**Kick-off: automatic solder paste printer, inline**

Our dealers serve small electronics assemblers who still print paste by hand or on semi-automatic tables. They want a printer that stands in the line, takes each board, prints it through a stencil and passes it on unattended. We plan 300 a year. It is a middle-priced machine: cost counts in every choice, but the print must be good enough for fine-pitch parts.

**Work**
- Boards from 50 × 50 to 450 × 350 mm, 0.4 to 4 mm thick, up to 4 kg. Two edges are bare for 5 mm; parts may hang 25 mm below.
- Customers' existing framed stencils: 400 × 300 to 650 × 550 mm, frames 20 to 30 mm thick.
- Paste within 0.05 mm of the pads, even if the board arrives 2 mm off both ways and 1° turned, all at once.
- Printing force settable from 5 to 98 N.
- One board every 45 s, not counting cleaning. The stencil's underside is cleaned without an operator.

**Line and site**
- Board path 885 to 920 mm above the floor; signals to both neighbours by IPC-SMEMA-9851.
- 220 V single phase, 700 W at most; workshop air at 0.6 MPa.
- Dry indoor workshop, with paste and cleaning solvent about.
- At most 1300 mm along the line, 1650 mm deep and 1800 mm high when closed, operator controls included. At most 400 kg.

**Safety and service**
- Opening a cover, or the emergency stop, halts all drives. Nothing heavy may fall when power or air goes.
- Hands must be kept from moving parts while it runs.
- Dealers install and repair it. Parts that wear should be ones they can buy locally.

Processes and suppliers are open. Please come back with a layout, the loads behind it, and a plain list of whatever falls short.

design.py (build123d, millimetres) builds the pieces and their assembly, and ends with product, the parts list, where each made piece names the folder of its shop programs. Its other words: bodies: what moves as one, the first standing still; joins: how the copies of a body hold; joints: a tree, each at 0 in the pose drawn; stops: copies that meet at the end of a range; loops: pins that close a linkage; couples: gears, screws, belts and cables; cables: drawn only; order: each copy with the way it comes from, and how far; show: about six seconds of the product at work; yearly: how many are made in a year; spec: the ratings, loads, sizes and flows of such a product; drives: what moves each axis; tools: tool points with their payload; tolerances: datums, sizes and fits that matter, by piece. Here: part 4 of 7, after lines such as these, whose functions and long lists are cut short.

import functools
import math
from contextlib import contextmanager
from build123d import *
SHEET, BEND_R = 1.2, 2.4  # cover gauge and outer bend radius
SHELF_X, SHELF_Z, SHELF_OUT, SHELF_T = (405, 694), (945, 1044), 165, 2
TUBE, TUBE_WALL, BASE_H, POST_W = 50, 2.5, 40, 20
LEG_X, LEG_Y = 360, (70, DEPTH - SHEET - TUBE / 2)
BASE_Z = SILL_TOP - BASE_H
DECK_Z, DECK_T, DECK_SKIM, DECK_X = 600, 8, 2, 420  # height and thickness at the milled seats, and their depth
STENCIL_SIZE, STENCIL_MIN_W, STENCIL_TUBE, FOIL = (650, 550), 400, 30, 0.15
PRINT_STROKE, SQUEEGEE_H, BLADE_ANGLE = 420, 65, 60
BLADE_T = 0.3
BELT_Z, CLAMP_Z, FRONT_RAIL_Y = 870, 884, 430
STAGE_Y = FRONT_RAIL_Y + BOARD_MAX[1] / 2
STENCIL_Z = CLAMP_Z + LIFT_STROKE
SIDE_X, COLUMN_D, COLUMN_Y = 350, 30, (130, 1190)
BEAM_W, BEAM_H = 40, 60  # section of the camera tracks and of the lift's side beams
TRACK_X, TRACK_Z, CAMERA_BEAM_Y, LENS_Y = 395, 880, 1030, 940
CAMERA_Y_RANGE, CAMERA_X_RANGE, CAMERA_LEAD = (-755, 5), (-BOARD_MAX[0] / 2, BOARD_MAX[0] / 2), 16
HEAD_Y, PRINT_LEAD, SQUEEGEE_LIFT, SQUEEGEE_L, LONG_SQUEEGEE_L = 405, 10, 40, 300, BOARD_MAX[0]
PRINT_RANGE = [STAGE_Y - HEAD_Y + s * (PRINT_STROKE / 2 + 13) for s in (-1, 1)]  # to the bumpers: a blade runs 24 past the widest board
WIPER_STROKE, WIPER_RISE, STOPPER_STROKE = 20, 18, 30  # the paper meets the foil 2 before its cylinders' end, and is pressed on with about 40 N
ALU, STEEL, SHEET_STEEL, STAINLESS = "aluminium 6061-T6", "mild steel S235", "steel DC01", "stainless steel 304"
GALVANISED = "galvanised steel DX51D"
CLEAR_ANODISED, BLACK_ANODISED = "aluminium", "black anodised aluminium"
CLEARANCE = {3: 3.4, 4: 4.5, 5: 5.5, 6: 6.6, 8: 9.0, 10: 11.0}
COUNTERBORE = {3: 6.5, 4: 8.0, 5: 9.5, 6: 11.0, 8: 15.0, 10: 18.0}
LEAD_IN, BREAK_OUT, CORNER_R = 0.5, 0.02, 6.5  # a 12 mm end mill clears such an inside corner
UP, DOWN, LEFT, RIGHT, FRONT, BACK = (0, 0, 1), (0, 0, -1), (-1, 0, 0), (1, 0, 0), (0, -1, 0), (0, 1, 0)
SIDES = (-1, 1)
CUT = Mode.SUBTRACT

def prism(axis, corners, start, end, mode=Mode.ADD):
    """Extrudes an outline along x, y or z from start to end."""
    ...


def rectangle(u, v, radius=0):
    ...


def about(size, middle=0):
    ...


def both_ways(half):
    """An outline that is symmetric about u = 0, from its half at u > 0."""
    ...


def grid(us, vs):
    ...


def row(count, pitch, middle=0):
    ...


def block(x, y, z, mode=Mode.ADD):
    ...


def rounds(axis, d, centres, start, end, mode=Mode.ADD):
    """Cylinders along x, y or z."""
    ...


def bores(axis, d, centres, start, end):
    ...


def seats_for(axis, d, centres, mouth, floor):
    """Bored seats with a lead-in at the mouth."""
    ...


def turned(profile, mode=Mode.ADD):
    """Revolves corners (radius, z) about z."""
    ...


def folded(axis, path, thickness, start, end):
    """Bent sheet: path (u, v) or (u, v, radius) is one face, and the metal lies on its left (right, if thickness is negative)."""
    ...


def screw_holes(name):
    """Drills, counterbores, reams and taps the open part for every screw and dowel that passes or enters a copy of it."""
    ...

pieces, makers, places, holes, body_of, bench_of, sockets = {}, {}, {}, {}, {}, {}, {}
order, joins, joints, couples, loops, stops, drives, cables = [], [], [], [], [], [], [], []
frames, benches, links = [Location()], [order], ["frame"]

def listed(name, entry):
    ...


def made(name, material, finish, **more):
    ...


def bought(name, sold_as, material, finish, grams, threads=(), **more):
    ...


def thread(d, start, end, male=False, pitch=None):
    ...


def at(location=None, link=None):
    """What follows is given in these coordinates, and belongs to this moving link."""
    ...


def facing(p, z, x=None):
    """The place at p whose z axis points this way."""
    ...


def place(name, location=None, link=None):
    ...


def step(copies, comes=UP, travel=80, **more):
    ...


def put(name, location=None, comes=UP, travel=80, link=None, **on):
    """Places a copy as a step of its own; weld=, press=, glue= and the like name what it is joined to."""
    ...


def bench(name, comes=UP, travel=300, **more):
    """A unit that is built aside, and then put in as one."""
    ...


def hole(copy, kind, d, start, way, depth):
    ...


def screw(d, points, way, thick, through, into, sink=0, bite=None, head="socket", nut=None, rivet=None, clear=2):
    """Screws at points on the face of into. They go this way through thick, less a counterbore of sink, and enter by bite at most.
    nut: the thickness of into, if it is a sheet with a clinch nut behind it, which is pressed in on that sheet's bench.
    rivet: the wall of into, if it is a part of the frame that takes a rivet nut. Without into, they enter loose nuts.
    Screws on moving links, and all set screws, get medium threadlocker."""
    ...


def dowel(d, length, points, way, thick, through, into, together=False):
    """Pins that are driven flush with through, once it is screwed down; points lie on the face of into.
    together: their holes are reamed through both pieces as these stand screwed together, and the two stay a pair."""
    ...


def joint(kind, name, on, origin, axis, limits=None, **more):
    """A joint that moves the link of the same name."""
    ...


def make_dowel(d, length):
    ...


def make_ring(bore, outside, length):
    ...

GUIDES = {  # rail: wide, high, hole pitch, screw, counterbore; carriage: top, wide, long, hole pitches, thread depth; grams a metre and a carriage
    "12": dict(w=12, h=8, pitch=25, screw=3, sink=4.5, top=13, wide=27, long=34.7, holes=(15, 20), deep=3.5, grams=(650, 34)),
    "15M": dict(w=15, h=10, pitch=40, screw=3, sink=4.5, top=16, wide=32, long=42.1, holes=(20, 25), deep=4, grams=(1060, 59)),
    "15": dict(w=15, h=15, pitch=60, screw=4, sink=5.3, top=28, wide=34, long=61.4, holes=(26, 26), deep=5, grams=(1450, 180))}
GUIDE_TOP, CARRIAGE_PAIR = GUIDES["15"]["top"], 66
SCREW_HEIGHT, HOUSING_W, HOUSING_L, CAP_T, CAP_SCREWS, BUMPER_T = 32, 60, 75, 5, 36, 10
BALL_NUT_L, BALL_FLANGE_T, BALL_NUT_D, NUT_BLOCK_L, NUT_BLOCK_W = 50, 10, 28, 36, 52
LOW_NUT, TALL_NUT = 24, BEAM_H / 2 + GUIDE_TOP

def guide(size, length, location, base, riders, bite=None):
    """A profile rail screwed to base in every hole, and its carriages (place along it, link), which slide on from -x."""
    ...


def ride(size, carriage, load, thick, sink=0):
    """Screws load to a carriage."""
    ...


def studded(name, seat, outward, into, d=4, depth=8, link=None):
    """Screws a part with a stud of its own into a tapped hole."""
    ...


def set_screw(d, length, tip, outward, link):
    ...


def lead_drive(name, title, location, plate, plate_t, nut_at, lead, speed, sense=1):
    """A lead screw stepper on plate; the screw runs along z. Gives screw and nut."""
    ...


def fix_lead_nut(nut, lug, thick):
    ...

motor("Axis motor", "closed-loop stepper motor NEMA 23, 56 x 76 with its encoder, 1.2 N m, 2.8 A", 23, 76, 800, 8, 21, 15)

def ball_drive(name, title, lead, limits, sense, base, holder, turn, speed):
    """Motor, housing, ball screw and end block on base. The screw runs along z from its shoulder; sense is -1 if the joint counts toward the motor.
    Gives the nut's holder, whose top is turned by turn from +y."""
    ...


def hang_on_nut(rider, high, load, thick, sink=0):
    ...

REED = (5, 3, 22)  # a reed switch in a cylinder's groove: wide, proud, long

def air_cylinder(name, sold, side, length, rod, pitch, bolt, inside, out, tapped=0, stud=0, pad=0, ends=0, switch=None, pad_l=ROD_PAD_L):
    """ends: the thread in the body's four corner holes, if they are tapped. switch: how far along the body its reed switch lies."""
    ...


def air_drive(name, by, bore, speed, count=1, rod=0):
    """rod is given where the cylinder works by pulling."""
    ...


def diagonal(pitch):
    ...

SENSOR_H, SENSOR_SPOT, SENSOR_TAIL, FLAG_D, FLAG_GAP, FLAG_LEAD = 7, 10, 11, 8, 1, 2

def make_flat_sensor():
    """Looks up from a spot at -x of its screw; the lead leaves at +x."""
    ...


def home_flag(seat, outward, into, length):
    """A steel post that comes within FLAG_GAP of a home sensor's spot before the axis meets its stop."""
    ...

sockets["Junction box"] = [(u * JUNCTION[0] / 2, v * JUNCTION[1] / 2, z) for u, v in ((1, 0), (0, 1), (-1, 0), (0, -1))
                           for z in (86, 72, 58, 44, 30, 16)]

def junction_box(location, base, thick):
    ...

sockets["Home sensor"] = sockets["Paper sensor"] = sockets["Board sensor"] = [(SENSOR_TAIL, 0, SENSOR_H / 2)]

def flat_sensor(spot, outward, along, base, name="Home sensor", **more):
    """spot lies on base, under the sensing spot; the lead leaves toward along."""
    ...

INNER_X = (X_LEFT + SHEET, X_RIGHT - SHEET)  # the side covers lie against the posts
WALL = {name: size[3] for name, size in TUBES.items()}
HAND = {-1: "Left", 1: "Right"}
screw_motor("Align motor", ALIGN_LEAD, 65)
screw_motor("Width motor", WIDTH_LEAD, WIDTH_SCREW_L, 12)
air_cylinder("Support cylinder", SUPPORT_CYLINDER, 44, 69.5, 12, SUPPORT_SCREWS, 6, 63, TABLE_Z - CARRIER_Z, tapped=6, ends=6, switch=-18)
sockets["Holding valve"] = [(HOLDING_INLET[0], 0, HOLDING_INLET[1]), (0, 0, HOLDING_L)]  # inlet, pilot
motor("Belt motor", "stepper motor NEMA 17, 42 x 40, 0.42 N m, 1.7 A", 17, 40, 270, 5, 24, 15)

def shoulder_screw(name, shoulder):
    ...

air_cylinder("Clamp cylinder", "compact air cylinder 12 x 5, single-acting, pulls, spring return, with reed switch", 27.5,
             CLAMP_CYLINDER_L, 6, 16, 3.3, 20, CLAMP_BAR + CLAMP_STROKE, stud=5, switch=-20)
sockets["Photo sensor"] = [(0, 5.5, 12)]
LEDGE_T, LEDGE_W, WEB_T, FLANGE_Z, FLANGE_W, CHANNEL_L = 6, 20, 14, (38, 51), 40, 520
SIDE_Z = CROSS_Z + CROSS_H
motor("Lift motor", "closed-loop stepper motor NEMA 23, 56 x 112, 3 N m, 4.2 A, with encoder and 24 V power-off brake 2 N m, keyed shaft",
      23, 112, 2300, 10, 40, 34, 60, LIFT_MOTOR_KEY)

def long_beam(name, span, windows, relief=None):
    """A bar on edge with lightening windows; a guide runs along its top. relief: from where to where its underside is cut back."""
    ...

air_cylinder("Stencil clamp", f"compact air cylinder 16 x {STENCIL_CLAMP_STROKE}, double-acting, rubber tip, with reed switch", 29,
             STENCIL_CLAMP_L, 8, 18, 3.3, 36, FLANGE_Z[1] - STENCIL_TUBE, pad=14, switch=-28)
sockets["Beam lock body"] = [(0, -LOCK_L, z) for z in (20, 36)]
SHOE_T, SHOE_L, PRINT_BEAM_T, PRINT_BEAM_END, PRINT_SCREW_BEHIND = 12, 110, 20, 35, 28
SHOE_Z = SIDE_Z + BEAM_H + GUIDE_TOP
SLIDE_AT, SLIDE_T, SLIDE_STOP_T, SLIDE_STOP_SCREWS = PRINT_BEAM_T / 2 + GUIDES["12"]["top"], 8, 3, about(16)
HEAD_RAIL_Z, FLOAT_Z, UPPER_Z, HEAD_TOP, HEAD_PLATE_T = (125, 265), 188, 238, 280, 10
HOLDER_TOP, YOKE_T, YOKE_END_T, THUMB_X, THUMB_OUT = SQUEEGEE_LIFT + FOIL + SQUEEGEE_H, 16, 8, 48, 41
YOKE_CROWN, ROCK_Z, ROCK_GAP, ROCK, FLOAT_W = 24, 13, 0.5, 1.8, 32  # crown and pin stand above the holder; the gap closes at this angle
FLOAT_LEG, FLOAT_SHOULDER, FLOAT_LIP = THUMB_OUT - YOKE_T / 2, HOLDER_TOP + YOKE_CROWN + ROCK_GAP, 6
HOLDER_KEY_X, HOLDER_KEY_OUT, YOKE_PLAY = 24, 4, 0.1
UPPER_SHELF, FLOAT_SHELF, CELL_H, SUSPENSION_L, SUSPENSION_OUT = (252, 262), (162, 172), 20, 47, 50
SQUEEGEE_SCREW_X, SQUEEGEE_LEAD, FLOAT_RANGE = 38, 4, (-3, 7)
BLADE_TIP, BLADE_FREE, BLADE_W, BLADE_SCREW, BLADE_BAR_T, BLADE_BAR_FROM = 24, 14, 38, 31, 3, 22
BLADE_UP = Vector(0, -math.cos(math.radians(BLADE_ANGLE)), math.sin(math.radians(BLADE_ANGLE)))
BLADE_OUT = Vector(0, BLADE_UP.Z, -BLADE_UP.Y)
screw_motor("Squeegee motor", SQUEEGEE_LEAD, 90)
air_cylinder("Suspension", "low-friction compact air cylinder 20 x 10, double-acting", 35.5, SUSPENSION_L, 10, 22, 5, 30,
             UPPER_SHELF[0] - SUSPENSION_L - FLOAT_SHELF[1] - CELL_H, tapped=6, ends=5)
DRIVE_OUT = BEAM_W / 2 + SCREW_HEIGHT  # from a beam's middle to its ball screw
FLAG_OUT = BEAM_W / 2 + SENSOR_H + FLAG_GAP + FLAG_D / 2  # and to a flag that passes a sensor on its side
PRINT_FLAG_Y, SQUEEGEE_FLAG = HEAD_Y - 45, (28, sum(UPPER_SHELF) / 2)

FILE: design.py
@made("Floating slide", ALU, CLEAR_ANODISED)
def make_floating_slide():
    """The yoke lies against its leg, under a shoulder that ends the rocking."""
    foot, top, face, reach = HOLDER_TOP + 4, FLOAT_Z + 14, SLIDE_AT + SLIDE_T, SUSPENSION_OUT + 12
    leg, shoulder, lip = FLOAT_LEG, FLOAT_SHOULDER, FLOAT_LIP
    with BuildPart() as slide:
        prism("x", [(SLIDE_AT, foot), (leg, foot), (leg, shoulder), (leg + lip, shoulder), (leg + lip, shoulder + lip),
                    (leg, shoulder + 2 * lip, 8.5), (leg, FLOAT_SHELF[0], CORNER_R), (reach, FLOAT_SHELF[0]), (reach, FLOAT_SHELF[1]),
                    (face, FLOAT_SHELF[1], 5.5), (face, top), (SLIDE_AT, top)], *about(FLOAT_W))
        screw_holes("Floating slide")
    return slide.part


@bought("Load cell", "in-line load cell 200 N, M6, with amplifier 24 V, output 0 to 3 V", "stainless steel", "stainless steel", 45,
        [thread(6, (0, 0, CELL_H), (0, 0, CELL_H + 8), True), thread(6, (0, 0, 0), (0, 0, 9))])
def make_load_cell():
    with BuildPart() as cell:
        turned([(3, 0), (10, 0), (10, CELL_H - 5), (5, CELL_H - 4), (5, CELL_H), (3, CELL_H),
                (3, CELL_H + 8), (0, CELL_H + 8), (0, 9), (3, 9)])
    return cell.part


@made("Squeegee yoke", ALU, BLACK_ANODISED)
def make_squeegee_yoke():
    """The holder hangs in its two slots by the slackened thumb screws, and seats only with its pin in the groove."""
    end, flat, crown, slot = THUMB_X + 10, THUMB_X - 10, FLOAT_W / 2 + 2, CLEARANCE[5]  # end, flat and crown are half widths
    with BuildPart() as yoke:
        prism("y", both_ways([(end, 0), (end, YOKE_END_T), (flat, YOKE_END_T, CORNER_R), (crown, YOKE_CROWN)]), *about(YOKE_T - YOKE_PLAY, THUMB_OUT))
        bores("y", 10, [(0, ROCK_Z)], *about(YOKE_T, THUMB_OUT))
        for x in about(2 * THUMB_X):
            prism("z", rectangle(about(slot, x), (THUMB_OUT - slot / 2, THUMB_OUT + YOKE_T), slot / 2), 0, YOKE_END_T, CUT)
        block(about(slot, HOLDER_KEY_X), about(YOKE_T, THUMB_OUT), (0, HOLDER_KEY_OUT + 1), CUT)
    return yoke.part


shoulder_screw("Rocker pin", YOKE_T)


@bought("Thumb screw", "knurled thumb screw M5 x 16", "stainless steel", "stainless steel", 14, [thread(5, (0, 0, 0), (0, 0, -16), True)])
def make_thumb_screw():
    with BuildPart() as thumb:
        turned([(0, -16), (2.5, -16), (2.5, 0), (5, 0), (5, 6), (7, 6), (7, 17), (6, 18), (0, 18)])
    return thumb.part


def on_blade(up, out=0.0):
    p = Vector(0, BLADE_TIP, 0) + BLADE_UP * up + BLADE_OUT * out
    return p.Y, p.Z


def squeegee_holder(name, length):
    """An extruded section that lies wholly behind the blade; z = 0 is the blade's edge."""
    toe, knee = on_blade(BLADE_FREE, BLADE_T), on_blade(BLADE_W, BLADE_T)
    heel, waist, seat = on_blade(BLADE_FREE + 2, 6), on_blade(BLADE_W - 4, 11), about(YOKE_T + 2, THUMB_OUT)
    with BuildPart() as holder:
        prism("x", [toe, heel, waist, (seat[1], SQUEEGEE_H - 13), (seat[1], SQUEEGEE_H), (seat[0], SQUEEGEE_H), (seat[0], SQUEEGEE_H - 7),
                    (knee[0], knee[1] + 8), knee], *about(length))
        screw_holes(name)
    return holder.part


def blade(name, length):
    with BuildPart() as strip:
        prism("z", rectangle(about(length), (0, BLADE_W)), 0, BLADE_T)
        screw_holes(name)
    return strip.part


def blade_bar(name, length):
    """Thin and bevelled, with flush screws: a roll of paste 20 across turns clear of it."""
    with BuildPart() as bar:
        prism("x", [(BLADE_BAR_FROM, 0), (BLADE_BAR_FROM, -1), (BLADE_BAR_FROM + 4, -BLADE_BAR_T), (BLADE_W, -BLADE_BAR_T), (BLADE_W, 0)],
              *about(length))
        screw_holes(name)
    return bar.part


@made("Squeegee holder", "aluminium 6063-T6", CLEAR_ANODISED)
def make_squeegee_holder():
    return squeegee_holder("Squeegee holder", SQUEEGEE_L)


@made("Blade", "stainless spring steel 301", "stainless steel")
def make_blade():
    return blade("Blade", SQUEEGEE_L)


@made("Blade bar", ALU, CLEAR_ANODISED)
def make_blade_bar():
    return blade_bar("Blade bar", SQUEEGEE_L)


@made("Long squeegee holder", "aluminium 6063-T6", CLEAR_ANODISED)
def make_long_squeegee_holder():
    return squeegee_holder("Long squeegee holder", LONG_SQUEEGEE_L)


@made("Long blade", "stainless spring steel 301", "stainless steel")
def make_long_blade():
    return blade("Long blade", LONG_SQUEEGEE_L)


@made("Long blade bar", ALU, CLEAR_ANODISED)
def make_long_blade_bar():
    return blade_bar("Long blade bar", LONG_SQUEEGEE_L)


SQUEEGEES = {SQUEEGEE_L: ("Squeegee holder", "Blade", "Blade bar"), LONG_SQUEEGEE_L: ("Long squeegee holder", "Long blade", "Long blade bar")}
listed("Dowel 5x12", {"bought": "ISO2338 5x12"})(lambda: make_dowel(5, 12))


def chain_trough(name, length, high):
    """An angle on which the lower run of a cable chain lies; the upright leg is screwed on at x = 0."""
    with BuildPart() as trough:
        folded("y", [(0, high), (0, 0, 2 * SHELF_T), (-40, 0)], -SHELF_T, *about(length))
        screw_holes(name)
    return trough.part


@made("Head trough", GALVANISED, "zinc steel")
def make_head_trough():
    return chain_trough("Head trough", 380, 48)


sockets["Load cell"] = [(0, -10, 8)]


def build_squeegee(hand, beam):
    """One half of the head; +y points away from the beam."""
    name, floating, middle = f"{hand} squeegee", f"{hand} squeegee float", sum(HEAD_RAIL_Z) / 2
    upper, lower = guide("12", HEAD_RAIL_Z[1] - HEAD_RAIL_Z[0], facing((0, PRINT_BEAM_T / 2, middle), BACK, UP),
                         beam, [(UPPER_Z - middle, name), (FLOAT_Z - middle, floating)])
    flat_sensor((SQUEEGEE_FLAG[0], PRINT_BEAM_T / 2, SQUEEGEE_FLAG[1] - FLAG_LEAD), BACK, RIGHT, beam)
    with bench("upper slide", BACK, 80):
        slide = put("Upper slide", link=name)
        home_flag((SQUEEGEE_FLAG[0], SLIDE_AT, SQUEEGEE_FLAG[1]), FRONT, slide, GUIDES["12"]["top"] - SENSOR_H - FLAG_GAP)
    ride("12", upper, slide, SLIDE_T, 3)
    shelf = put("Floating slide", None, BACK, link=floating)
    ride("12", lower, shelf, SLIDE_T, 3)
    with bench("suspension", BACK, 60), at(facing((0, SUSPENSION_OUT, UPPER_SHELF[0] - SUSPENSION_L), DOWN, RIGHT)):
        barrel, rod = place("Suspension body", link=name), place("Suspension rod", link=floating)
        step([barrel, rod])
        cell = put("Load cell", facing((0, 0, UPPER_SHELF[0] - SUSPENSION_L - FLOAT_SHELF[1]), DOWN), link=floating)
    screw(5, [(x, SUSPENSION_OUT + y, UPPER_SHELF[0]) for x, y in diagonal(22)], DOWN, 10, slide, barrel)
    screw(6, [(0, SUSPENSION_OUT, FLOAT_SHELF[1])], UP, 10, shelf, cell, bite=6)
    joint("slide", name, "print stroke", (0, SLIDE_AT, UPPER_Z), UP, (-SQUEEGEE_LIFT, 0))
    joint("slide", floating, name, (0, SUSPENSION_OUT, FLOAT_Z), UP, FLOAT_RANGE)
    air_drive(floating, (barrel, rod), 20, 30)
    return name, floating, slide, shelf


def make_up_squeegee(length):
    """A squeegee that comes up from below against z = 0; gives its holder."""
    names = SQUEEGEES[length]
    with bench("squeegee", DOWN, 30):
        with at(Pos(0, 0, -SQUEEGEE_H)):
            holder = put(names[0])
            with at(facing((0, BLADE_TIP, 0), BLADE_OUT, LEFT)):
                strip, bar = put(names[1], None, DOWN), put(names[2], None, DOWN)
                screw(4, [(x, BLADE_SCREW, BLADE_T) for x in row(round(length / 44), 44)], UP, BLADE_BAR_T + BLADE_T,
                      [bar, strip], holder, bite=9, head="flush")
        hole(holder, "ream", 5, Vector(HOLDER_KEY_X, THUMB_OUT, 0), Vector(DOWN), 12 - HOLDER_KEY_OUT)
        put("Dowel 5x12", facing((HOLDER_KEY_X, THUMB_OUT, HOLDER_KEY_OUT), DOWN), UP, 14, press=holder)
    for x in about(2 * THUMB_X):
        hole(holder, "tap", 5, Vector(x, THUMB_OUT, 0), Vector(DOWN), 10)
    return holder


def hang_squeegee(name, floating, shelf):
    rocking = f"{name} rock"
    with at(Pos(0, 0, HOLDER_TOP), rocking):
        with bench("yoke", BACK, 30):
            yoke = put("Squeegee yoke")
            put("Bush 8 x 15", facing((0, THUMB_OUT - 7.5, ROCK_Z), BACK), BACK, press=yoke)
        studded("Rocker pin", (0, THUMB_OUT - YOKE_T / 2, ROCK_Z), BACK, shelf, 6, 10)
        make_up_squeegee(SQUEEGEE_L)
        for x in about(2 * THUMB_X):
            put("Thumb screw", Pos(x, THUMB_OUT, YOKE_END_T), UP, 18)
        joint("hinge", rocking, floating, (0, THUMB_OUT, ROCK_Z), BACK, (-ROCK, ROCK), holds_by="load")
    stops.extend({"joint": rocking, "at": s * ROCK, "between": [yoke, shelf]} for s in SIDES)


def build_print_axis(sides):
    top, shoes = SIDE_Z + BEAM_H, {}
    with at(facing((SIDE_X + DRIVE_OUT, HEAD_Y + PRINT_RANGE[1] + PRINT_SCREW_BEHIND, SIDE_Z + BEAM_H / 2), FRONT, DOWN)):
        rider = ball_drive("print stroke", "Print", PRINT_LEAD, PRINT_RANGE, -1, sides[1], "Tall nut block", 90, 100)
    for s in SIDES:
        riders = guide("15", 590, Pos(s * SIDE_X, STAGE_Y, top) * Rot(0, 0, 90), sides[s],
                       [(HEAD_Y - STAGE_Y + y, "print stroke") for y in about(CARRIAGE_PAIR)[::-1]])
        shoes[s] = put("Drive shoe" if s > 0 else "Idle shoe", Pos(s * SIDE_X, HEAD_Y, SHOE_Z), link="print stroke")
        for carriage in riders:
            ride("15", carriage, shoes[s], SHOE_T, 4.5)
    hang_on_nut(rider, TALL_NUT, shoes[1], SHOE_T)
    home_flag((-SIDE_X - FLAG_OUT, PRINT_FLAG_Y, SHOE_Z), DOWN, shoes[-1], 40)
    flat_sensor((-SIDE_X - BEAM_W / 2, PRINT_FLAG_Y + PRINT_RANGE[0] + FLAG_LEAD, top - 7), LEFT, FRONT, sides[-1])
    joint("slide", "print stroke", "stencil lift", (SIDE_X, HEAD_Y, SHOE_Z), BACK, PRINT_RANGE)
    outer = -SIDE_X - BEAM_W / 2
    screw(4, [(outer, y, SIDE_Z + BEAM_H - 10) for y in about(260, 740)], RIGHT, SHELF_T,
          put("Head trough", Pos(outer, 740, SIDE_Z + 10), LEFT), sides[-1], head="button")
    junction_box(facing((-SIDE_X, 180, SIDE_Z), DOWN, BACK), sides[-1], BEAM_H)
    return shoes


def build_print_head(shoes):
    with at(Pos(0, HEAD_Y, 0), "print stroke"):
        with bench("print head", UP, 260):
            beam, halves, nuts = put("Print beam"), {}, {}
            for turn, hand in ((0, "rear"), (180, "front")):
                with at(Rot(0, 0, turn)):
                    halves[turn] = build_squeegee(hand, beam)
            stop = put("Slide stop", Pos(0, 0, HEAD_RAIL_Z[0] - SLIDE_STOP_T), DOWN, 20)
            screw(4, [(x, 0, HEAD_RAIL_Z[0]) for x in SLIDE_STOP_SCREWS], UP, SLIDE_STOP_T, stop, beam)
            with bench("head plate", UP, 120):
                plate, top = put("Head plate", Pos(0, 0, HEAD_TOP)), HEAD_TOP + HEAD_PLATE_T
                for turn, (name, *_) in halves.items():
                    seat = Rot(0, 0, turn) * facing((SQUEEGEE_SCREW_X, SUSPENSION_OUT, top), DOWN, BACK)
                    nuts[turn] = lead_drive(name, "Squeegee motor", seat, plate, HEAD_PLATE_T,
                                            top - UPPER_SHELF[1], SQUEEGEE_LEAD, 30, -1)[1]
            screw(6, [(x, 0, HEAD_TOP) for x in about(90)], DOWN, HEAD_PLATE_T, plate, beam)
            for turn, (name, floating, slide, shelf) in halves.items():
                fix_lead_nut(nuts[turn], slide, UPPER_SHELF[1] - UPPER_SHELF[0])
                with at(Rot(0, 0, turn)):
                    hang_squeegee(name, floating, shelf)
            junction_box(facing((-260, PRINT_BEAM_T / 2, SHOE_Z + SHOE_T + 14), BACK, RIGHT), beam, PRINT_BEAM_T)
        for s in SIDES:
            screw(5, [(s * SIDE_X + x, 0, SHOE_Z + SHOE_T) for x in about(24)], DOWN, PRINT_BEAM_END, beam, shoes[s])
            dowel(5, 45, [(s * SIDE_X, 0, SHOE_Z + SHOE_T)], DOWN, PRINT_BEAM_END, beam, shoes[s])


# ================================================================ camera gantry
POST_Y, POST_FOOT, POST_FOOT_T, POST_T = (262, 985), 130, 18, 25
CAMERA_BEAM_W, CAMERA_BEAM_T = 130, 25
CAMERA_BEAM_Z = TRACK_Z + BEAM_H + GUIDE_TOP
X_RAIL_Y, X_SCREW_Y, X_SHOULDER = CAMERA_BEAM_Y - 35, CAMERA_BEAM_Y + 30, 220
CARRIAGE_T = 10
CARRIAGE_Z = CAMERA_BEAM_Z - SCREW_HEIGHT - LOW_NUT - CARRIAGE_T
OPTICS_Z, OPTICS_W, OPTICS_D, CUBE = (CLAMP_Z + STENCIL_Z) / 2, 60, 44, 20
OPTICS_H = 2 * (OPTICS_Z - CARRIAGE_Z - CARRIAGE_T)
RING_HOLES, PCB_T, STOPPER_X = grid(about(48), [0]), 1.6, 114
LAMP_D, LAMP_Z, COVER_GLASS_T = 10, about(2 * CUBE), 1
LENS_D, APERTURE = 24, 16
LIGHT_PLUG = (1 - OPTICS_W / 2, 14)
Y_FLAG, X_FLAG = (FLAG_OUT - TRACK_X, CAMERA_BEAM_Y - 45), (-55, CAMERA_BEAM_Y - 8)
SCALE_T, CHAIN_X, TROUGH_Z = 1.5, 497, 934


@made("Camera post", ALU, BLACK_ANODISED)
def make_camera_post():
    high, root, top = TRACK_Z - DECK_Z, 42, 28  # root and top are half widths
    window = [(20, 45, 12), (11, high - 55, 10)]
    with BuildPart() as post:
        prism("x", both_ways([(POST_FOOT / 2, 0), (POST_FOOT / 2, POST_FOOT_T), (root, POST_FOOT_T, 8), (top, high)]), *about(POST_T))
        prism("x", both_ways(window), *about(POST_T), CUT)
        screw_holes("Camera post")
    return post.part


@made("Camera trough", GALVANISED, "zinc steel")
def make_camera_trough():
    return chain_trough("Camera trough", LEG_Y[1] - LEG_Y[0] + 30, 30)


@made("Camera track", ALU, BLACK_ANODISED)
def make_camera_track():
    return long_beam("Camera track", (205, 1160), row(5, 115, 625))


@made("Camera beam", ALU, BLACK_ANODISED)
def make_camera_beam():
    span = (-TRACK_X - BEAM_W / 2, CHAIN_X + 17)
    pockets, pocket_l, pocket_y, floor = row(3, 160, -40), 140, (-18, 48), 5
    with BuildPart() as beam:
        prism("z", rectangle(span, about(CAMERA_BEAM_W), 6), 0, CAMERA_BEAM_T)
        for x in pockets:
            prism("z", rectangle(about(pocket_l, x), pocket_y, 12), floor, CAMERA_BEAM_T, CUT)
        screw_holes("Camera beam")
    return beam.part


@made("Camera carriage", ALU, BLACK_ANODISED)
def make_camera_carriage():
    """Its origin lies under the lens."""
    left, right, neck, tail, r = -140, 132, 26, -70, 6
    front, arm, seat, back = -OPTICS_D / 2 - 2, 18, 80, X_SCREW_Y + NUT_BLOCK_W / 2 - LENS_Y
    with BuildPart() as plate:
        prism("z", [(left, front, r), (right, front, r), (right, arm, r), (neck, arm, 15), (neck, seat, r), (-neck, seat, 8),
                    (-neck, back, r), (tail, back, r), (tail, arm, 15), (left, arm, r)], 0, CARRIAGE_T)
        bores("z", LENS_D, [(0, 0)], 0, CARRIAGE_T)
        bores("z", 10, [(STOPPER_X, 0)], 0, CARRIAGE_T)
        screw_holes("Camera carriage")
    return plate.part


@made("Carriage spacer", ALU, BLACK_ANODISED)
def make_carriage_spacer():
    with BuildPart() as spacer:
        block(about(40), about(36), (0, SCREW_HEIGHT + LOW_NUT - GUIDE_TOP))
        screw_holes("Carriage spacer")
    return spacer.part


@made("Optics housing", ALU, BLACK_ANODISED)
def make_optics_housing():
    """A mirror cube between two beam splitters, in a pocket that opens to the front; a lens looks in from each side,
    and a lamp in the lid shines into each splitter, which throws its light along the line of sight."""
    with BuildPart() as housing:
        block(about(OPTICS_W), about(OPTICS_D), about(OPTICS_H))
        prism("y", rectangle(about(CUBE + 8), about(3 * CUBE + 7), 5.5), -OPTICS_D / 2, CUBE / 2, CUT)
        bores("z", APERTURE, [(0, 0)], *about(OPTICS_H))
        for s in SIDES:
            seats_for("x", LENS_D, [(0, 0)], s * OPTICS_W / 2, s * (CUBE / 2 + 6))
        bores("x", APERTURE, [(0, 0)], *about(OPTICS_W))
        screw_holes("Optics housing")
    return housing.part


@made("Optics lid", SHEET_STEEL, "black paint")
def make_optics_lid():
    with BuildPart() as lid:
        prism("y", rectangle(about(OPTICS_W - 2), about(OPTICS_H - 2), 3), -SHEET, 0)
        bores("y", LAMP_D + 0.2, grid([0], LAMP_Z), -SHEET, 0)
        screw_holes("Optics lid")
    return lid.part


def make_cube():
    with BuildPart() as cube:
        Box(CUBE, CUBE, CUBE)
    return cube.part


bought("Mirror cube", "double mirror cube 20 mm", "glass", "chrome", 20)(make_cube)
bought("Beam splitter", "beam splitter cube 20 mm, 50:50", "glass", "clear", 20)(make_cube)


@bought("Coaxial lamp", "red LED spot 24 V 0.3 W with diffuser, 10 mm", "aluminium", "black paint", 4)
def make_coaxial_lamp():
    with BuildPart() as lamp:
        turned([(0, -12), (LAMP_D / 2, -12), (LAMP_D / 2, 0), (7, 0), (7, 2), (3, 2), (3, 4), (0, 4)])
    return lamp.part


@bought("Cover glass", "coated window 15.9 x 1", "glass", "clear", 0.5)
def make_cover_glass():
    with BuildPart() as glass:
        rounds("z", APERTURE - 0.1, [(0, 0)], -COVER_GLASS_T, 0)
    return glass.part


@bought("Camera module", "network camera 12 V 2 W with telecentric lens, field 10 x 10", "aluminium", "black paint", 110)
def make_camera_module():
    with BuildPart() as module:
        turned([(0, 1.5), (7, 1.5), (7, 0), (11.98, 0), (11.98, 30), (14, 30), (14, 44), (0, 44)])
        prism("z", rectangle(about(30), about(30), 3), 44, 78)
    return module.part


@made("Light board", "FR4", "green")
def make_light_board():
    """A ring light with inner, middle and outer channels."""
    with BuildPart() as board:
        prism("z", rectangle(about(OPTICS_W - 2), about(OPTICS_D), 3), 0, PCB_T)
        bores("z", 14, [(0, 0)], 0, PCB_T)
        bores("z", 3.2, RING_HOLES, 0, PCB_T)
    return board.part


# Its tip reaches from 5 below the belts to above the thickest board; the belts slow to 30 mm/s before it.
# Without air its spring draws it up, and the camera moves only while its switch says so.
air_cylinder("Stopper", f"compact air cylinder 12 x {STOPPER_STROKE}, single-acting, spring return, nylon tip, with reed switch", 27.5,
             65, 6, 16, 4, 40, CARRIAGE_T + 7, pad=8, ends=4, switch=-45, pad_l=12)


def make_scale(length):
    with BuildPart() as tape:
        block(about(length), about(10), (0, SCALE_T))
    return tape.part


for title, long in (("Y scale", 830), ("X scale", 520)):
    bought(title, f"magnetic scale tape 10 x {long}, 2 mm poles", "stainless steel", "stainless steel",
           round(0.06 * long))(functools.partial(make_scale, long))


@bought("Scale reader", "magnetic scale reader 5 V, 5 um", "zinc", "#2a55a0 paint", 30,
        [thread(3, (x, 0, 0), (x, 0, 7)) for x in about(20)])
def make_scale_reader():
    with BuildPart() as reader:
        block(about(32), about(10), (0, 20))
        bores("z", 3, grid(about(20), [0]), 0, 7)
    return reader.part


@made("Reader bracket", SHEET_STEEL, "zinc steel")
def make_reader_bracket():
    with BuildPart() as bracket:
        folded("y", [(0, 0), (-34, 0, 2 * SHELF_T), (-34, -70)], -SHELF_T, *about(34))
        screw_holes("Reader bracket")
    return bracket.part


@made("Reader block", ALU, BLACK_ANODISED)
def make_reader_block():
    with BuildPart() as holder:
        block(about(44), about(12), (0, CAMERA_BEAM_Z - SCALE_T - 1 - 20 - CARRIAGE_Z - CARRIAGE_T))
        screw_holes("Reader block")
    return holder.part

bought("Board sensor", "reflective optical sensor 24 V, flat, set to 28 mm, NPN", "PBT", "black plastic", 8)(make_flat_sensor)
sockets.update({"Coaxial lamp": [(3, 0, 3)], "Scale reader": [(16, 0, 12)], "Camera module": [(-15, 0, 66)],
                "Light board": [(*LIGHT_PLUG, PCB_T + 1.5)]})


def build_camera_head(carriage, rider):
    top = CARRIAGE_Z + CARRIAGE_T
    spacer = put("Carriage spacer", Pos(0, X_RAIL_Y, top), DOWN)
    with at(Pos(0, LENS_Y, 0)), bench("camera head", (0, -0.2, -1), 120):
        plate = put("Camera carriage", Pos(0, 0, CARRIAGE_Z))
        with at(Pos(0, 0, OPTICS_Z)):
            housing = put("Optics housing")
            screw(4, [(x, y, -OPTICS_H / 2) for x, y in grid(about(46), about(30))], UP, CARRIAGE_T, plate, housing, 4.5)
            dowel(3, 16, [(s * 23, -s * 7, -OPTICS_H / 2) for s in SIDES], UP, CARRIAGE_T, plate, housing, together=True)
            for k, name in enumerate(("Beam splitter", "Mirror cube", "Beam splitter")):
                put(name, Pos(0, 0, (k - 1) * CUBE), FRONT, glue=housing)
            lid = put("Optics lid", Pos(0, -OPTICS_D / 2, 0), FRONT)
            screw(3, [(x, -OPTICS_D / 2, z) for x, z in grid(about(44), about(40))], BACK, SHEET, lid, housing, bite=5, head="button")
            for z in LAMP_Z:
                put("Coaxial lamp", facing((0, -OPTICS_D / 2 - SHEET, z), FRONT, LEFT), FRONT, 20, glue=lid)
            put("Cover glass", Pos(0, 0, OPTICS_H / 2), travel=10, glue=housing)
            for s in SIDES:
                put("Camera module", facing((s * (CUBE / 2 + 6), 0, 0), (s, 0, 0), BACK), (s, 0, 0))
                hole(housing, "tap", 4, Vector(s * 23, OPTICS_D / 2, 0), Vector(FRONT), (OPTICS_D - LENS_D) / 2 + 1)  # right into the seat
                set_screw(4, 8, (s * 23, 11.98, 0), BACK, links[-1])
        for z, way, into in ((top + OPTICS_H, UP, housing), (CARRIAGE_Z, DOWN, plate)):
            with at(facing((0, 0, z), way, RIGHT)):
                screw(3, [(x, y, 0) for x, y in RING_HOLES], DOWN, PCB_T, put("Light board"), into, bite=4.5, head="button")
        with at(facing((STOPPER_X, 0, top), DOWN, LEFT)):
            barrel, rod = place("Stopper body"), place("Stopper rod", link="board stop")
            step([barrel, rod], DOWN)
            screw(4, [(x, y, 0) for x, y in diagonal(16)], DOWN, CARRIAGE_T, plate, barrel, 4.5)
            joint("slide", "board stop", "camera x", (0, 0, 0), UP, (0, STOPPER_STROKE))
        air_drive("board stop", (barrel, rod), 12, 100)
        with bench("reader", UP, 60), at(Pos(0, CAMERA_BEAM_Y - LENS_Y - 59, top)):
            holder = put("Reader block")
            high = CAMERA_BEAM_Z - SCALE_T - 21 - top
            reader = put("Scale reader", Pos(0, 0, high))
        screw(3, [(x, CAMERA_BEAM_Y - LENS_Y - 59, top + high) for x in about(20)], UP, high + CARRIAGE_T, [plate, holder], reader, 3.5, 6)
        flat_sensor((STOPPER_X - 20, 0, CARRIAGE_Z), DOWN, LEFT, plate, "Board sensor", bite=5)  # sees the board lie at the stop
        home_flag((X_FLAG[0], X_FLAG[1] - LENS_Y, top), UP, plate, round(CAMERA_BEAM_Z - SENSOR_H - FLAG_GAP - top))
        junction_box(Pos(-122, 2, top), plate, CARRIAGE_T)
    ride("15", carriage, [plate, spacer], CAMERA_BEAM_Z - GUIDE_TOP - CARRIAGE_Z, 7)
    hang_on_nut(rider, LOW_NUT, plate, CARRIAGE_T, 5.3)


def build_camera(f):
    tracks, riders, top = {}, [], TRACK_Z + BEAM_H
    for s in SIDES:
        with bench("camera track", (0, -1, 1), 30):
            tracks[s] = put("Camera track", Pos(s * TRACK_X, 0, TRACK_Z))
            posts = [put("Camera post", Pos(s * TRACK_X, y, DECK_Z), DOWN) for y in POST_Y]
            for post, y in zip(posts, POST_Y):
                screw(5, [(s * TRACK_X + u, y + v, TRACK_Z) for u, v in grid([0], about(32))], DOWN, BEAM_H, tracks[s], post, 30)
                dowel(6, 70, [(s * TRACK_X, y, TRACK_Z)], DOWN, BEAM_H, tracks[s], post)
            riders += guide("15", 890, Pos(s * TRACK_X, 656, top) * Rot(0, 0, 90), tracks[s],
                            [(CAMERA_BEAM_Y - 656 + y, "camera y") for y in about(CARRIAGE_PAIR)[::-1]])
            if s > 0:
                with at(facing((TRACK_X + DRIVE_OUT, CAMERA_BEAM_Y + 48, TRACK_Z + BEAM_H / 2), FRONT, DOWN)):
                    rider = ball_drive("camera y", "Camera Y", CAMERA_LEAD, CAMERA_Y_RANGE, -1, tracks[s], "Tall nut block", 90, 400)
            else:
                flat_sensor((BEAM_W / 2 - TRACK_X, Y_FLAG[1] + CAMERA_Y_RANGE[1] - FLAG_LEAD, top - 7), RIGHT, BACK, tracks[s])
                put("Y scale", facing((-TRACK_X - BEAM_W / 2, 655, top - 8), LEFT, BACK), LEFT, glue=tracks[s])
        for post, y in zip(posts, POST_Y):
            screw(6, [(s * TRACK_X, v, DECK_Z) for v in about(POST_FOOT - 16, y)], DOWN, POST_FOOT_T, post, f["deck"], bite=DECK_T - 1)
    with at(Pos(INNER_X[1] - POST_W, 0, TROUGH_Z)):
        with bench("trough", UP, 120):
            trough = put("Camera trough", Pos(0, sum(LEG_Y) / 2, 0))
            junction_box(Pos(CHAIN_X - INNER_X[1] + POST_W, 170, SHELF_T), trough, SHELF_T)
        for post, y in zip(f["posts"][1], LEG_Y):
            screw(4, [(0, y, 19)], RIGHT, SHELF_T, trough, post, head="button", rivet=WALL["Post"])
    joint("slide", "camera y", "frame", (TRACK_X, CAMERA_BEAM_Y, CAMERA_BEAM_Z), BACK, CAMERA_Y_RANGE)
    with at(link="camera y"):
        with bench("camera beam", (0, -1, 1), 150):
            beam = put("Camera beam", Pos(0, CAMERA_BEAM_Y, CAMERA_BEAM_Z))
            carriage, = guide("15", 520, facing((0, X_RAIL_Y, CAMERA_BEAM_Z), DOWN, RIGHT), beam, [(0, "camera x")])
            put("X scale", facing((0, CAMERA_BEAM_Y - 59, CAMERA_BEAM_Z), DOWN, RIGHT), DOWN, glue=beam)
            flat_sensor((X_FLAG[0] + CAMERA_X_RANGE[1] - FLAG_LEAD, X_FLAG[1], CAMERA_BEAM_Z), DOWN, RIGHT, beam)
            home_flag((*Y_FLAG, CAMERA_BEAM_Z), DOWN, beam, 40)
            with at(facing((X_SHOULDER, X_SCREW_Y, CAMERA_BEAM_Z - SCREW_HEIGHT), LEFT, BACK)):
                x_rider = ball_drive("camera x", "Camera X", CAMERA_LEAD, CAMERA_X_RANGE, -1, beam, "Low nut block", 0, 400)
            joint("slide", "camera x", "camera y", (0, X_RAIL_Y, CAMERA_BEAM_Z - GUIDE_TOP), RIGHT, CAMERA_X_RANGE)
            with at(link="camera x"):
                build_camera_head(carriage, x_rider)
            build_cleaner(beam)
            junction_box(Pos(CHAIN_X, CAMERA_BEAM_Y - 46, CAMERA_BEAM_Z + CAMERA_BEAM_T), beam, CAMERA_BEAM_T)
        for carriage in riders:
            ride("15", carriage, beam, CAMERA_BEAM_T, 9)
        hang_on_nut(rider, TALL_NUT, beam, CAMERA_BEAM_T, 8)
        with at(Pos(-TRACK_X - BEAM_W / 2, CAMERA_BEAM_Y, 0)):
            with bench("reader", LEFT, 8):
                bracket = put("Reader bracket", Pos(-SCALE_T - 1 - 20 + 34, 0, CAMERA_BEAM_Z + CAMERA_BEAM_T))
                reader = put("Scale reader", facing((-SCALE_T - 1 - 20, 0, top - 8), RIGHT, BACK), RIGHT)
                screw(3, [(-SCALE_T - 21, y, top - 8) for y in about(20)], RIGHT, SHELF_T, bracket, reader)
            screw(3, [(6, y, CAMERA_BEAM_Z + CAMERA_BEAM_T) for y in about(16)], DOWN, SHELF_T, bracket, beam, head="button")


# ================================================================ stencil cleaner
# A cassette behind the camera beam: paper runs from a supply roll over a suction bar to a take-up roll, and two guided cylinders lift it all.
# On its way a spray tube wets it over the whole width.
PAPER_W, PAPER_T, CASSETTE_HALF, CASSETTE_SIDE_T, CASSETTE_T = 450, 0.3, 234, 8, 6
CASSETTE_Y, CASSETTE_BACK = CAMERA_BEAM_Y + CAMERA_BEAM_W / 2, 149
CASSETTE_Z, ROLL_Z, SUPPLY, TAKE_UP = 904, 938, (52, 22), (131, 15)  # rolls: distance behind the beam, radius
BAR_Y, BAR_W, BAR_H, BAR_BEVEL, INLET_PITCH, INLET_D = 93, 28, 56, 5, 10, 6
NARROW_PAPER_W = STENCIL_MIN_W - 2 * LEDGE_W - 10  # frames under 500 wide take this paper and its strip, which pass between the ledges
WIPER_W, WIPER_OUT, WIPER_GROOVE, WIPER_SLOT = 12, 8, 4, 3  # the strip stands higher than the stencil's ledges are thick
WIPER_FOOT = [(WIPER_W / 2, 0), (WIPER_W / 2 + 0.6, -WIPER_GROOVE)]
WIPER_TOP = STENCIL_Z - WIPER_RISE - PAPER_T
BAR_TOP = WIPER_TOP - WIPER_OUT
TAIL_SCREWS, DRAG_T = about(44, BAR_Y), 1.5
VACUUM_D, VACUUM_BORE, SPIGOT_Z, SPIGOT_T, SPIGOT_SCREWS = 25, 20, 961, 4, about(33)
SPRAY_D, SPRAY_WALL, SPRAY_X = 6, 1, (-CASSETTE_HALF - 2.5, CASSETTE_HALF + 25)
SPRAY_AT = (BAR_Y - (BAR_W + SPRAY_D) / 2 - 1, 976)  # close to the bar: a full roll goes in between the tube and the lifters
JETS, JET_D, JET_AIM = row(22, 20), 0.5, 40
SPINDLE_D, SPINDLE_JOURNAL, SPINDLE_END = 12, 7.96, CASSETTE_HALF + CASSETTE_SIDE_T
DOG_W, DOG_REACH, DOG_SLOT_W, DOG_SLOT_DEEP = 3, 4.5, 3.3, 6.5  # the slot's play lets the dog stand off the spindle's axis
LIFTER_X, LIFTER_Z, LIFTER_T, LIFTER_SINK = 190, (940, 990), 26, 5
LIFTER = f"guided air cylinder 12 x {WIPER_STROKE}, double-acting, two guide rods, with reed switch"
LIFTER_SCREWS = grid(about(24), [CAMERA_BEAM_Z + CAMERA_BEAM_T / 2])


@bought("Lifter body", LIFTER, "aluminium", "aluminium", 170)
def make_lifter_body():
    with BuildPart() as barrel:
        prism("z", rectangle(about(58), (0, LIFTER_T), 2), 0, LIFTER_Z[1] - LIFTER_Z[0])
        block((-29 - REED[1], -29), about(REED[0], 13), about(REED[2], 16))
        bores("z", 8.1, grid(about(42), [13]), 0, LIFTER_Z[1] - LIFTER_Z[0])
        bores("z", 6.1, [(0, 13)], 0, 46)
        for d, floor in ((CLEARANCE[4], 0), (COUNTERBORE[4], LIFTER_T - LIFTER_SINK)):
            bores("y", d, [(x, z - LIFTER_Z[0]) for x, z in LIFTER_SCREWS], floor, LIFTER_T)
    return barrel.part


@bought("Lifter plate", LIFTER, "steel", "nickel", 110, [thread(4, (x, 13, 0), (x, 13, 8)) for x in about(22)])
def make_lifter_plate():
    with BuildPart() as plate:
        prism("z", rectangle(about(56), (2, 24), 2), 0, 10)
        rounds("z", 8, grid(about(42), [13]), 10, 58)
        rounds("z", 6, [(0, 13)], 10, 52)
        bores("z", 4, grid(about(22), [13]), 0, 8)
    return plate.part


@made("Cassette base", ALU, CLEAR_ANODISED)
def make_cassette_base():
    window_l, window_y, window_pitch = 190, (40, 122), 220
    with BuildPart() as base:
        prism("z", rectangle(about(2 * (CASSETTE_HALF + CASSETTE_SIDE_T)), (2, CASSETTE_BACK), 3), 0, CASSETTE_T)
        for x in about(window_pitch):
            prism("z", rectangle(about(window_l, x), window_y, 15), 0, CASSETTE_T, CUT)
        screw_holes("Cassette base")
    return base.part


def cassette_side(name, roll_hole, port=False):
    foot = CASSETTE_Z + CASSETTE_T
    front, shoulder, neck, top = 30, 46, 54, BAR_TOP - foot
    root, crown = about(BAR_W + 12, BAR_Y), about(BAR_W, BAR_Y)
    with BuildPart() as side:
        prism("x", [(front, 0), (CASSETTE_BACK, 0), (CASSETTE_BACK, shoulder, 8), (root[1], neck, 8), (crown[1], top, 3),
                    (crown[0], top, 3), (SPRAY_AT[0] - 10, SPRAY_AT[1] + 6 - foot), (front, shoulder, 8)], *about(CASSETTE_SIDE_T))
        bores("x", roll_hole, [(y, ROLL_Z - foot) for y, _ in (SUPPLY, TAKE_UP)], *about(CASSETTE_SIDE_T))
        if port:
            bores("x", VACUUM_BORE, [(BAR_Y, SPIGOT_Z - foot)], *about(CASSETTE_SIDE_T))
        screw_holes(name)
    return side.part


@made("Left cassette side", ALU, CLEAR_ANODISED)
def make_left_cassette_side():
    """With the tail plate off, a spindle slides 8 to the left, clear of its bush and dog, tilts in its wide hole and lifts out."""
    return cassette_side("Left cassette side", 20)


@made("Right cassette side", ALU, CLEAR_ANODISED)
def make_right_cassette_side():
    return cassette_side("Right cassette side", 10, True)


@made("Tail plate", ALU, CLEAR_ANODISED)
def make_tail_plate():
    margin = 12
    with BuildPart() as plate:
        prism("x", rectangle((SUPPLY[0] - margin, TAKE_UP[0] + margin), about(2 * margin), 6), -CASSETTE_SIDE_T, 0)
        bores("x", 10, [(y, 0) for y, _ in (SUPPLY, TAKE_UP)], -CASSETTE_SIDE_T, 0)
        screw_holes("Tail plate")
    return plate.part


def inlets(width):
    return grid(row(int(width // INLET_PITCH) - 1, INLET_PITCH), [0])


@made("Suction bar", "aluminium 6063-T6", CLEAR_ANODISED)
def make_suction_bar():
    """A hollow extrusion, closed by the cassette's sides; the blower draws through the row of holes under the wiper strip."""
    half, wall, floor, roof = BAR_W / 2, 4, 9, WIPER_GROOVE + 3
    with BuildPart() as bar:
        prism("x", both_ways([(half, -BAR_H), (half, -BAR_BEVEL), (half - BAR_BEVEL, 0), *WIPER_FOOT]), *about(2 * CASSETTE_HALF))
        prism("x", both_ways([(half - wall, floor - BAR_H), (half - wall, -roof - wall), (half - 2 * wall, -roof)]),
              *about(2 * CASSETTE_HALF), CUT)
        bores("z", INLET_D, inlets(PAPER_W), -roof - 1, 0)
        screw_holes("Suction bar")
    return bar.part


def make_wiper_strip(width):
    """Its foot snaps into the bar's dovetail groove and blanks the holes beyond its lips; one slot runs between the lips from end to end."""
    with BuildPart() as strip:
        prism("x", both_ways(WIPER_FOOT[::-1]), *about(PAPER_W))
        prism("x", both_ways([(WIPER_W / 2, 0), (WIPER_W / 2, WIPER_OUT, 1)]), *about(width))
        block(about(width - 4), about(WIPER_SLOT), (0, WIPER_OUT), CUT)
        bores("z", INLET_D, inlets(width), -WIPER_GROOVE, 0)
    return strip.part


for title, wide in (("Wiper strip", PAPER_W), ("Narrow wiper strip", NARROW_PAPER_W)):
    bought(title, f"push-in wiper strip 12 x 12 with vacuum slot, for paper {wide} wide", "silicone", "#c8502a rubber",
           round(20 + 0.08 * wide))(functools.partial(make_wiper_strip, wide))


@made("Spray tube", STAINLESS, "stainless steel")
def make_spray_tube():
    """Its jets point along +z; the left end is glued into a blind hole. For the narrow paper, the outer jets are taped over."""
    with BuildPart() as pipe:
        rounds("x", SPRAY_D, [(0, 0)], *SPRAY_X)
        bores("x", SPRAY_D - 2 * SPRAY_WALL, [(0, 0)], *SPRAY_X)
        screw_holes("Spray tube")
    return pipe.part


@bought("Check valve", "push-in check valve 6 to 4 mm, FKM, opens at 0.05 MPa", "PBT", "black plastic", 9)
def make_check_valve():
    collet = SPRAY_D / 2 - 0.05
    with BuildPart() as valve:
        turned([(collet, 0), (6, 0), (6, 22), (4.5, 24), (4.5, 32), (1.5, 32), (1.5, 12), (collet, 12)])
    return valve.part


@made("Spindle", STAINLESS, "stainless steel")
def make_spindle():
    """The slot in its end takes the gearmotor's dog, or stands empty on the supply side."""
    end, journal, nose = SPINDLE_END, SPINDLE_JOURNAL / 2, 3.5  # journal and nose are radii

    def one_end(shoulder, tip):
        return [(SPINDLE_D / 2, shoulder), (journal, shoulder), (journal, tip - LEAD_IN), (nose, tip), (0, tip)]

    with BuildPart() as spindle:
        turned([*[(r, -z) for r, z in reversed(one_end(end - DRAG_T, end + CASSETTE_SIDE_T))], *one_end(CASSETTE_HALF - 0.05, end)])
        prism("y", rectangle(about(DOG_SLOT_W), (end - DOG_SLOT_DEEP, end + DOG_SLOT_W), DOG_SLOT_W / 2), *about(SPINDLE_D), CUT)
    return spindle.part


# Its drag keeps the paper taut; it is drawn as squeezed, from 2 to 1.5
bought("Drag washer", "self-adhesive felt washer 8 x 16 x 2", "felt", "#d8d4c8 felt", 0.2)(lambda: make_ring(8.2, 16, DRAG_T))
bought("Paper sensor", "reflective optical sensor 24 V, flat, top sensing, NPN", "PBT", "black plastic", 8)(make_flat_sensor)
bought("Fresh paper", "wiper paper roll 450 wide", "paper", "white paper", 190)(lambda: make_ring(SPINDLE_D - 0.1, 2 * SUPPLY[1], PAPER_W))
bought("Used paper", "wiper paper core 450 wide", "paper", "#b9b9b4 paper", 90)(lambda: make_ring(SPINDLE_D - 0.1, 2 * TAKE_UP[1], PAPER_W))


@bought("Paper web", "wiper paper 450 wide", "paper", "white paper", 4, flexible=True)
def make_paper_web():
    front, back = about(WIPER_W, BAR_Y)

    def tangent(roll, y, side):
        centre, corner = Vector(roll[0], ROLL_Z), Vector(y, WIPER_TOP)
        a = math.atan2(corner.Y - centre.Y, corner.X - centre.X) + side * math.acos(roll[1] / (corner - centre).length)
        return centre.X + roll[1] * math.cos(a), centre.Y + roll[1] * math.sin(a)

    with BuildPart() as web:
        folded("x", [tangent(SUPPLY, front, 1), (front, WIPER_TOP), (back, WIPER_TOP), tangent(TAKE_UP, back, -1)],
               PAPER_T, *about(PAPER_W))
    return web.part


GEARMOTOR, PAPER_SHAFT_D = "worm gear motor 24 V 8 W, 30 rpm, 1.5 N m, with encoder, 6 mm shaft with two flats", 6


@bought("Paper motor case", GEARMOTOR, "zinc", "zinc steel", 210, [thread(3, (x, y, 0), (x, y, -6)) for x, y in diagonal(22)])
def make_paper_motor_case():
    with BuildPart() as case:
        prism("z", rectangle(about(32), about(32), 4), -24, 0)
        rounds("y", 24, [(0, -12)], 16, 50)
        bores("z", PAPER_SHAFT_D + 0.1, [(0, 0)], -20, 0)
        bores("z", 3, diagonal(22), -6, 0)
    return case.part


@bought("Paper motor shaft", GEARMOTOR, "steel", "ground steel", 4)
def make_paper_motor_shaft():
    with BuildPart() as shaft:
        rounds("z", PAPER_SHAFT_D, [(0, 0)], -20, DOG_REACH)
        for s in SIDES:
            block((s * DOG_W / 2, s * PAPER_SHAFT_D), about(PAPER_SHAFT_D), (-1, DOG_REACH), CUT)
    return shaft.part


@bought("Hose spigot", "flanged hose spigot 25, bore 20, with hose clip", "aluminium", "aluminium", 22)
def make_hose_spigot():
    with BuildPart() as spigot:
        prism("z", rectangle(about(42), about(28), 8), 0, SPIGOT_T)
        turned([(0, 0), (VACUUM_D / 2, 0), (VACUUM_D / 2, 21), (VACUUM_D / 2 - 1, 24), (0, 24)])
        bores("z", VACUUM_BORE, [(0, 0)], 0, 24)
        bores("z", CLEARANCE[3], grid(SPIGOT_SCREWS, [0]), 0, SPIGOT_T)
    return spigot.part


sockets.update({"Hose spigot": [(0, 0, 24)], "Paper motor case": [(0, 40, -24)], "Check valve": [(0, 0, 32)],
                "Lifter body": [(29, 13, 10), (29, 13, 40), (-29 - REED[1], 13, 16)]})


def fit_spray_tube(sides):
    hole(sides[1], "ream", SPRAY_D + 0.1, Vector(CASSETTE_HALF, *SPRAY_AT), Vector(RIGHT), CASSETTE_SIDE_T)
    hole(sides[-1], "ream", SPRAY_D + 0.1, Vector(-CASSETTE_HALF, *SPRAY_AT), Vector(LEFT), -SPRAY_X[0] - CASSETTE_HALF)
    with at(Pos(0, *SPRAY_AT) * Rot(JET_AIM, 0, 0)):
        pipe = put("Spray tube", None, RIGHT, 500, glue=list(sides.values()))
        for x in JETS:
            hole(pipe, "plain", JET_D, Vector(x, 0, SPRAY_D / 2), Vector(DOWN), SPRAY_WALL + 0.5)
        put("Check valve", facing((SPRAY_X[1] - 12, 0, 0), RIGHT), RIGHT, 20, press=pipe)


def build_cleaner(beam):
    with at(Pos(0, CASSETTE_Y, 0)):
        lifters = []
        for x in about(2 * LIFTER_X):
            lifters.append((place("Lifter body", Pos(x, 0, LIFTER_Z[0])),
                            place("Lifter plate", Pos(x, 0, CASSETTE_Z + CASSETTE_T), "wiper lift")))
            step(lifters[-1], BACK)
            screw(4, [(x + u, 0, z) for u, z in LIFTER_SCREWS], FRONT, LIFTER_T, lifters[-1][0], beam, LIFTER_SINK, 9)
        joint("slide", "wiper lift", "camera y", (LIFTER_X, 13, LIFTER_Z[0]), UP, (0, WIPER_STROKE))
        air_drive("wiper lift", lifters[1], 12, 50, 2, 6)
        foot, out = CASSETTE_Z + CASSETTE_T, CASSETTE_HALF + CASSETTE_SIDE_T
        seat = facing((out, TAKE_UP[0], ROLL_Z), LEFT, BACK) * Rot(0, 0, 180)
        with at(link="wiper lift"):
            with bench("cassette", BACK, 200):
                base, sides, spindles = put("Cassette base", Pos(0, 0, CASSETTE_Z)), {}, {}
                flat_sensor((-SENSOR_SPOT, SUPPLY[0] - 15, foot), UP, RIGHT, base, "Paper sensor", bite=5)  # sees past the roll when it runs low
                for s in SIDES:
                    with bench("cassette side", (s, 0, 0)):
                        sides[s] = put(f"{HAND[s]} cassette side", Pos(s * (out - CASSETTE_SIDE_T / 2), 0, foot))
                        if s > 0:
                            for y, _ in (SUPPLY, TAKE_UP):
                                put("Bush 8 x 8", facing((CASSETTE_HALF, y, ROLL_Z), RIGHT), RIGHT, press=sides[s])
                            with at(seat):
                                case, shaft = place("Paper motor case"), place("Paper motor shaft", link="paper feed")
                                step([case, shaft], DOWN)
                                screw(3, [(x, y, 0) for x, y in diagonal(22)], DOWN, CASSETTE_SIDE_T, sides[s], case, 0, 5)
                    screw(4, [(s * (out - CASSETTE_SIDE_T / 2), y, foot) for y in (70, 108)], UP, CASSETTE_T, base, sides[s], bite=7, head="flush")
                    if s < 0:
                        for link, paper, (y, _) in (("supply roll", "Fresh paper", SUPPLY), ("paper feed", "Used paper", TAKE_UP)):
                            with at(facing((0, y, ROLL_Z), RIGHT, BACK), link), bench("roll", UP):
                                spindles[link] = put("Spindle")
                                put(paper, Pos(0, 0, -PAPER_W / 2), UP, 480, press=spindles[link])
                            joint("hinge", link, "wiper lift", (0, y, ROLL_Z), RIGHT)
                bar = put("Suction bar", Pos(0, BAR_Y, BAR_TOP))
                for s in SIDES:
                    screw(3, [(s * CASSETTE_HALF, BAR_Y + y, BAR_TOP - BAR_H + 4.5) for y in about(16)],
                          (-s, 0, 0), CASSETTE_SIDE_T, sides[s], bar, head="flush")
                with bench("tail plate", LEFT, 40):
                    tail = put("Tail plate", Pos(-out, 0, ROLL_Z))
                    for y, _ in (SUPPLY, TAKE_UP):
                        put("Bush 8 x 8", facing((-out, y, ROLL_Z), LEFT), LEFT, press=tail)
                        put("Drag washer", facing((-out, y, ROLL_Z), RIGHT), RIGHT, glue=tail)
                for y in TAIL_SCREWS:
                    head = Vector(-out - CASSETTE_SIDE_T, y, ROLL_Z)
                    hole(tail, "plain", CLEARANCE[5], head, Vector(RIGHT), CASSETTE_SIDE_T)
                    hole(sides[-1], "tap", 5, Vector(-out, y, ROLL_Z), Vector(RIGHT), CASSETTE_SIDE_T)
                    put("Thumb screw", facing(head, LEFT), LEFT, 18)
                with at(facing((out, BAR_Y, SPIGOT_Z), RIGHT, UP)):
                    screw(3, [(x, 0, 0) for x in SPIGOT_SCREWS], DOWN, SPIGOT_T, put("Hose spigot"), sides[1])
                fit_spray_tube(sides)
                strip, web = put("Wiper strip", Pos(0, BAR_Y, BAR_TOP), snap=bar), place("Paper web")
                benches[-1].append({"put": [web], "in_place": "wound"})
                joins.append([web, strip, "rests"])  # it is one length with the two rolls
            for _, plate in lifters:
                screw(4, [(places[plate].position.X + u, 13, foot) for u in about(22)], UP, CASSETTE_T, base, plate, bite=7, head="flush")
    drives.append({"joint": "paper feed", "by": [case, shaft], "rated": 1.5, "peak": 3, "speed": 180})


# ================================================================ electrics and air
PLATE_Y, PLATE_T, PLATE_HALF, FLOOR_Z = 120, 3, 245, BASE_Z + 5 + SHEET
MAIN_BOARD, MAIN_BOARD_T, MAIN_BOARD_AT, STANDOFF = (220, 130), 2, (55, 360), 8
MAIN_BOARD_HOLES = grid(about(MAIN_BOARD[0] - 10), about(MAIN_BOARD[1] - 10))
MAIN_PLUGS = {"power": (-74, -55), "drive power": (-92, -55), "stage": (-70, 57), "platform": (0, 57), "head": (65, 57),
              "camera": (-40, -57), "drivers": (-5, -57), "valves": (25, -57), "console": (57, -57), "computer": (85, -57)}
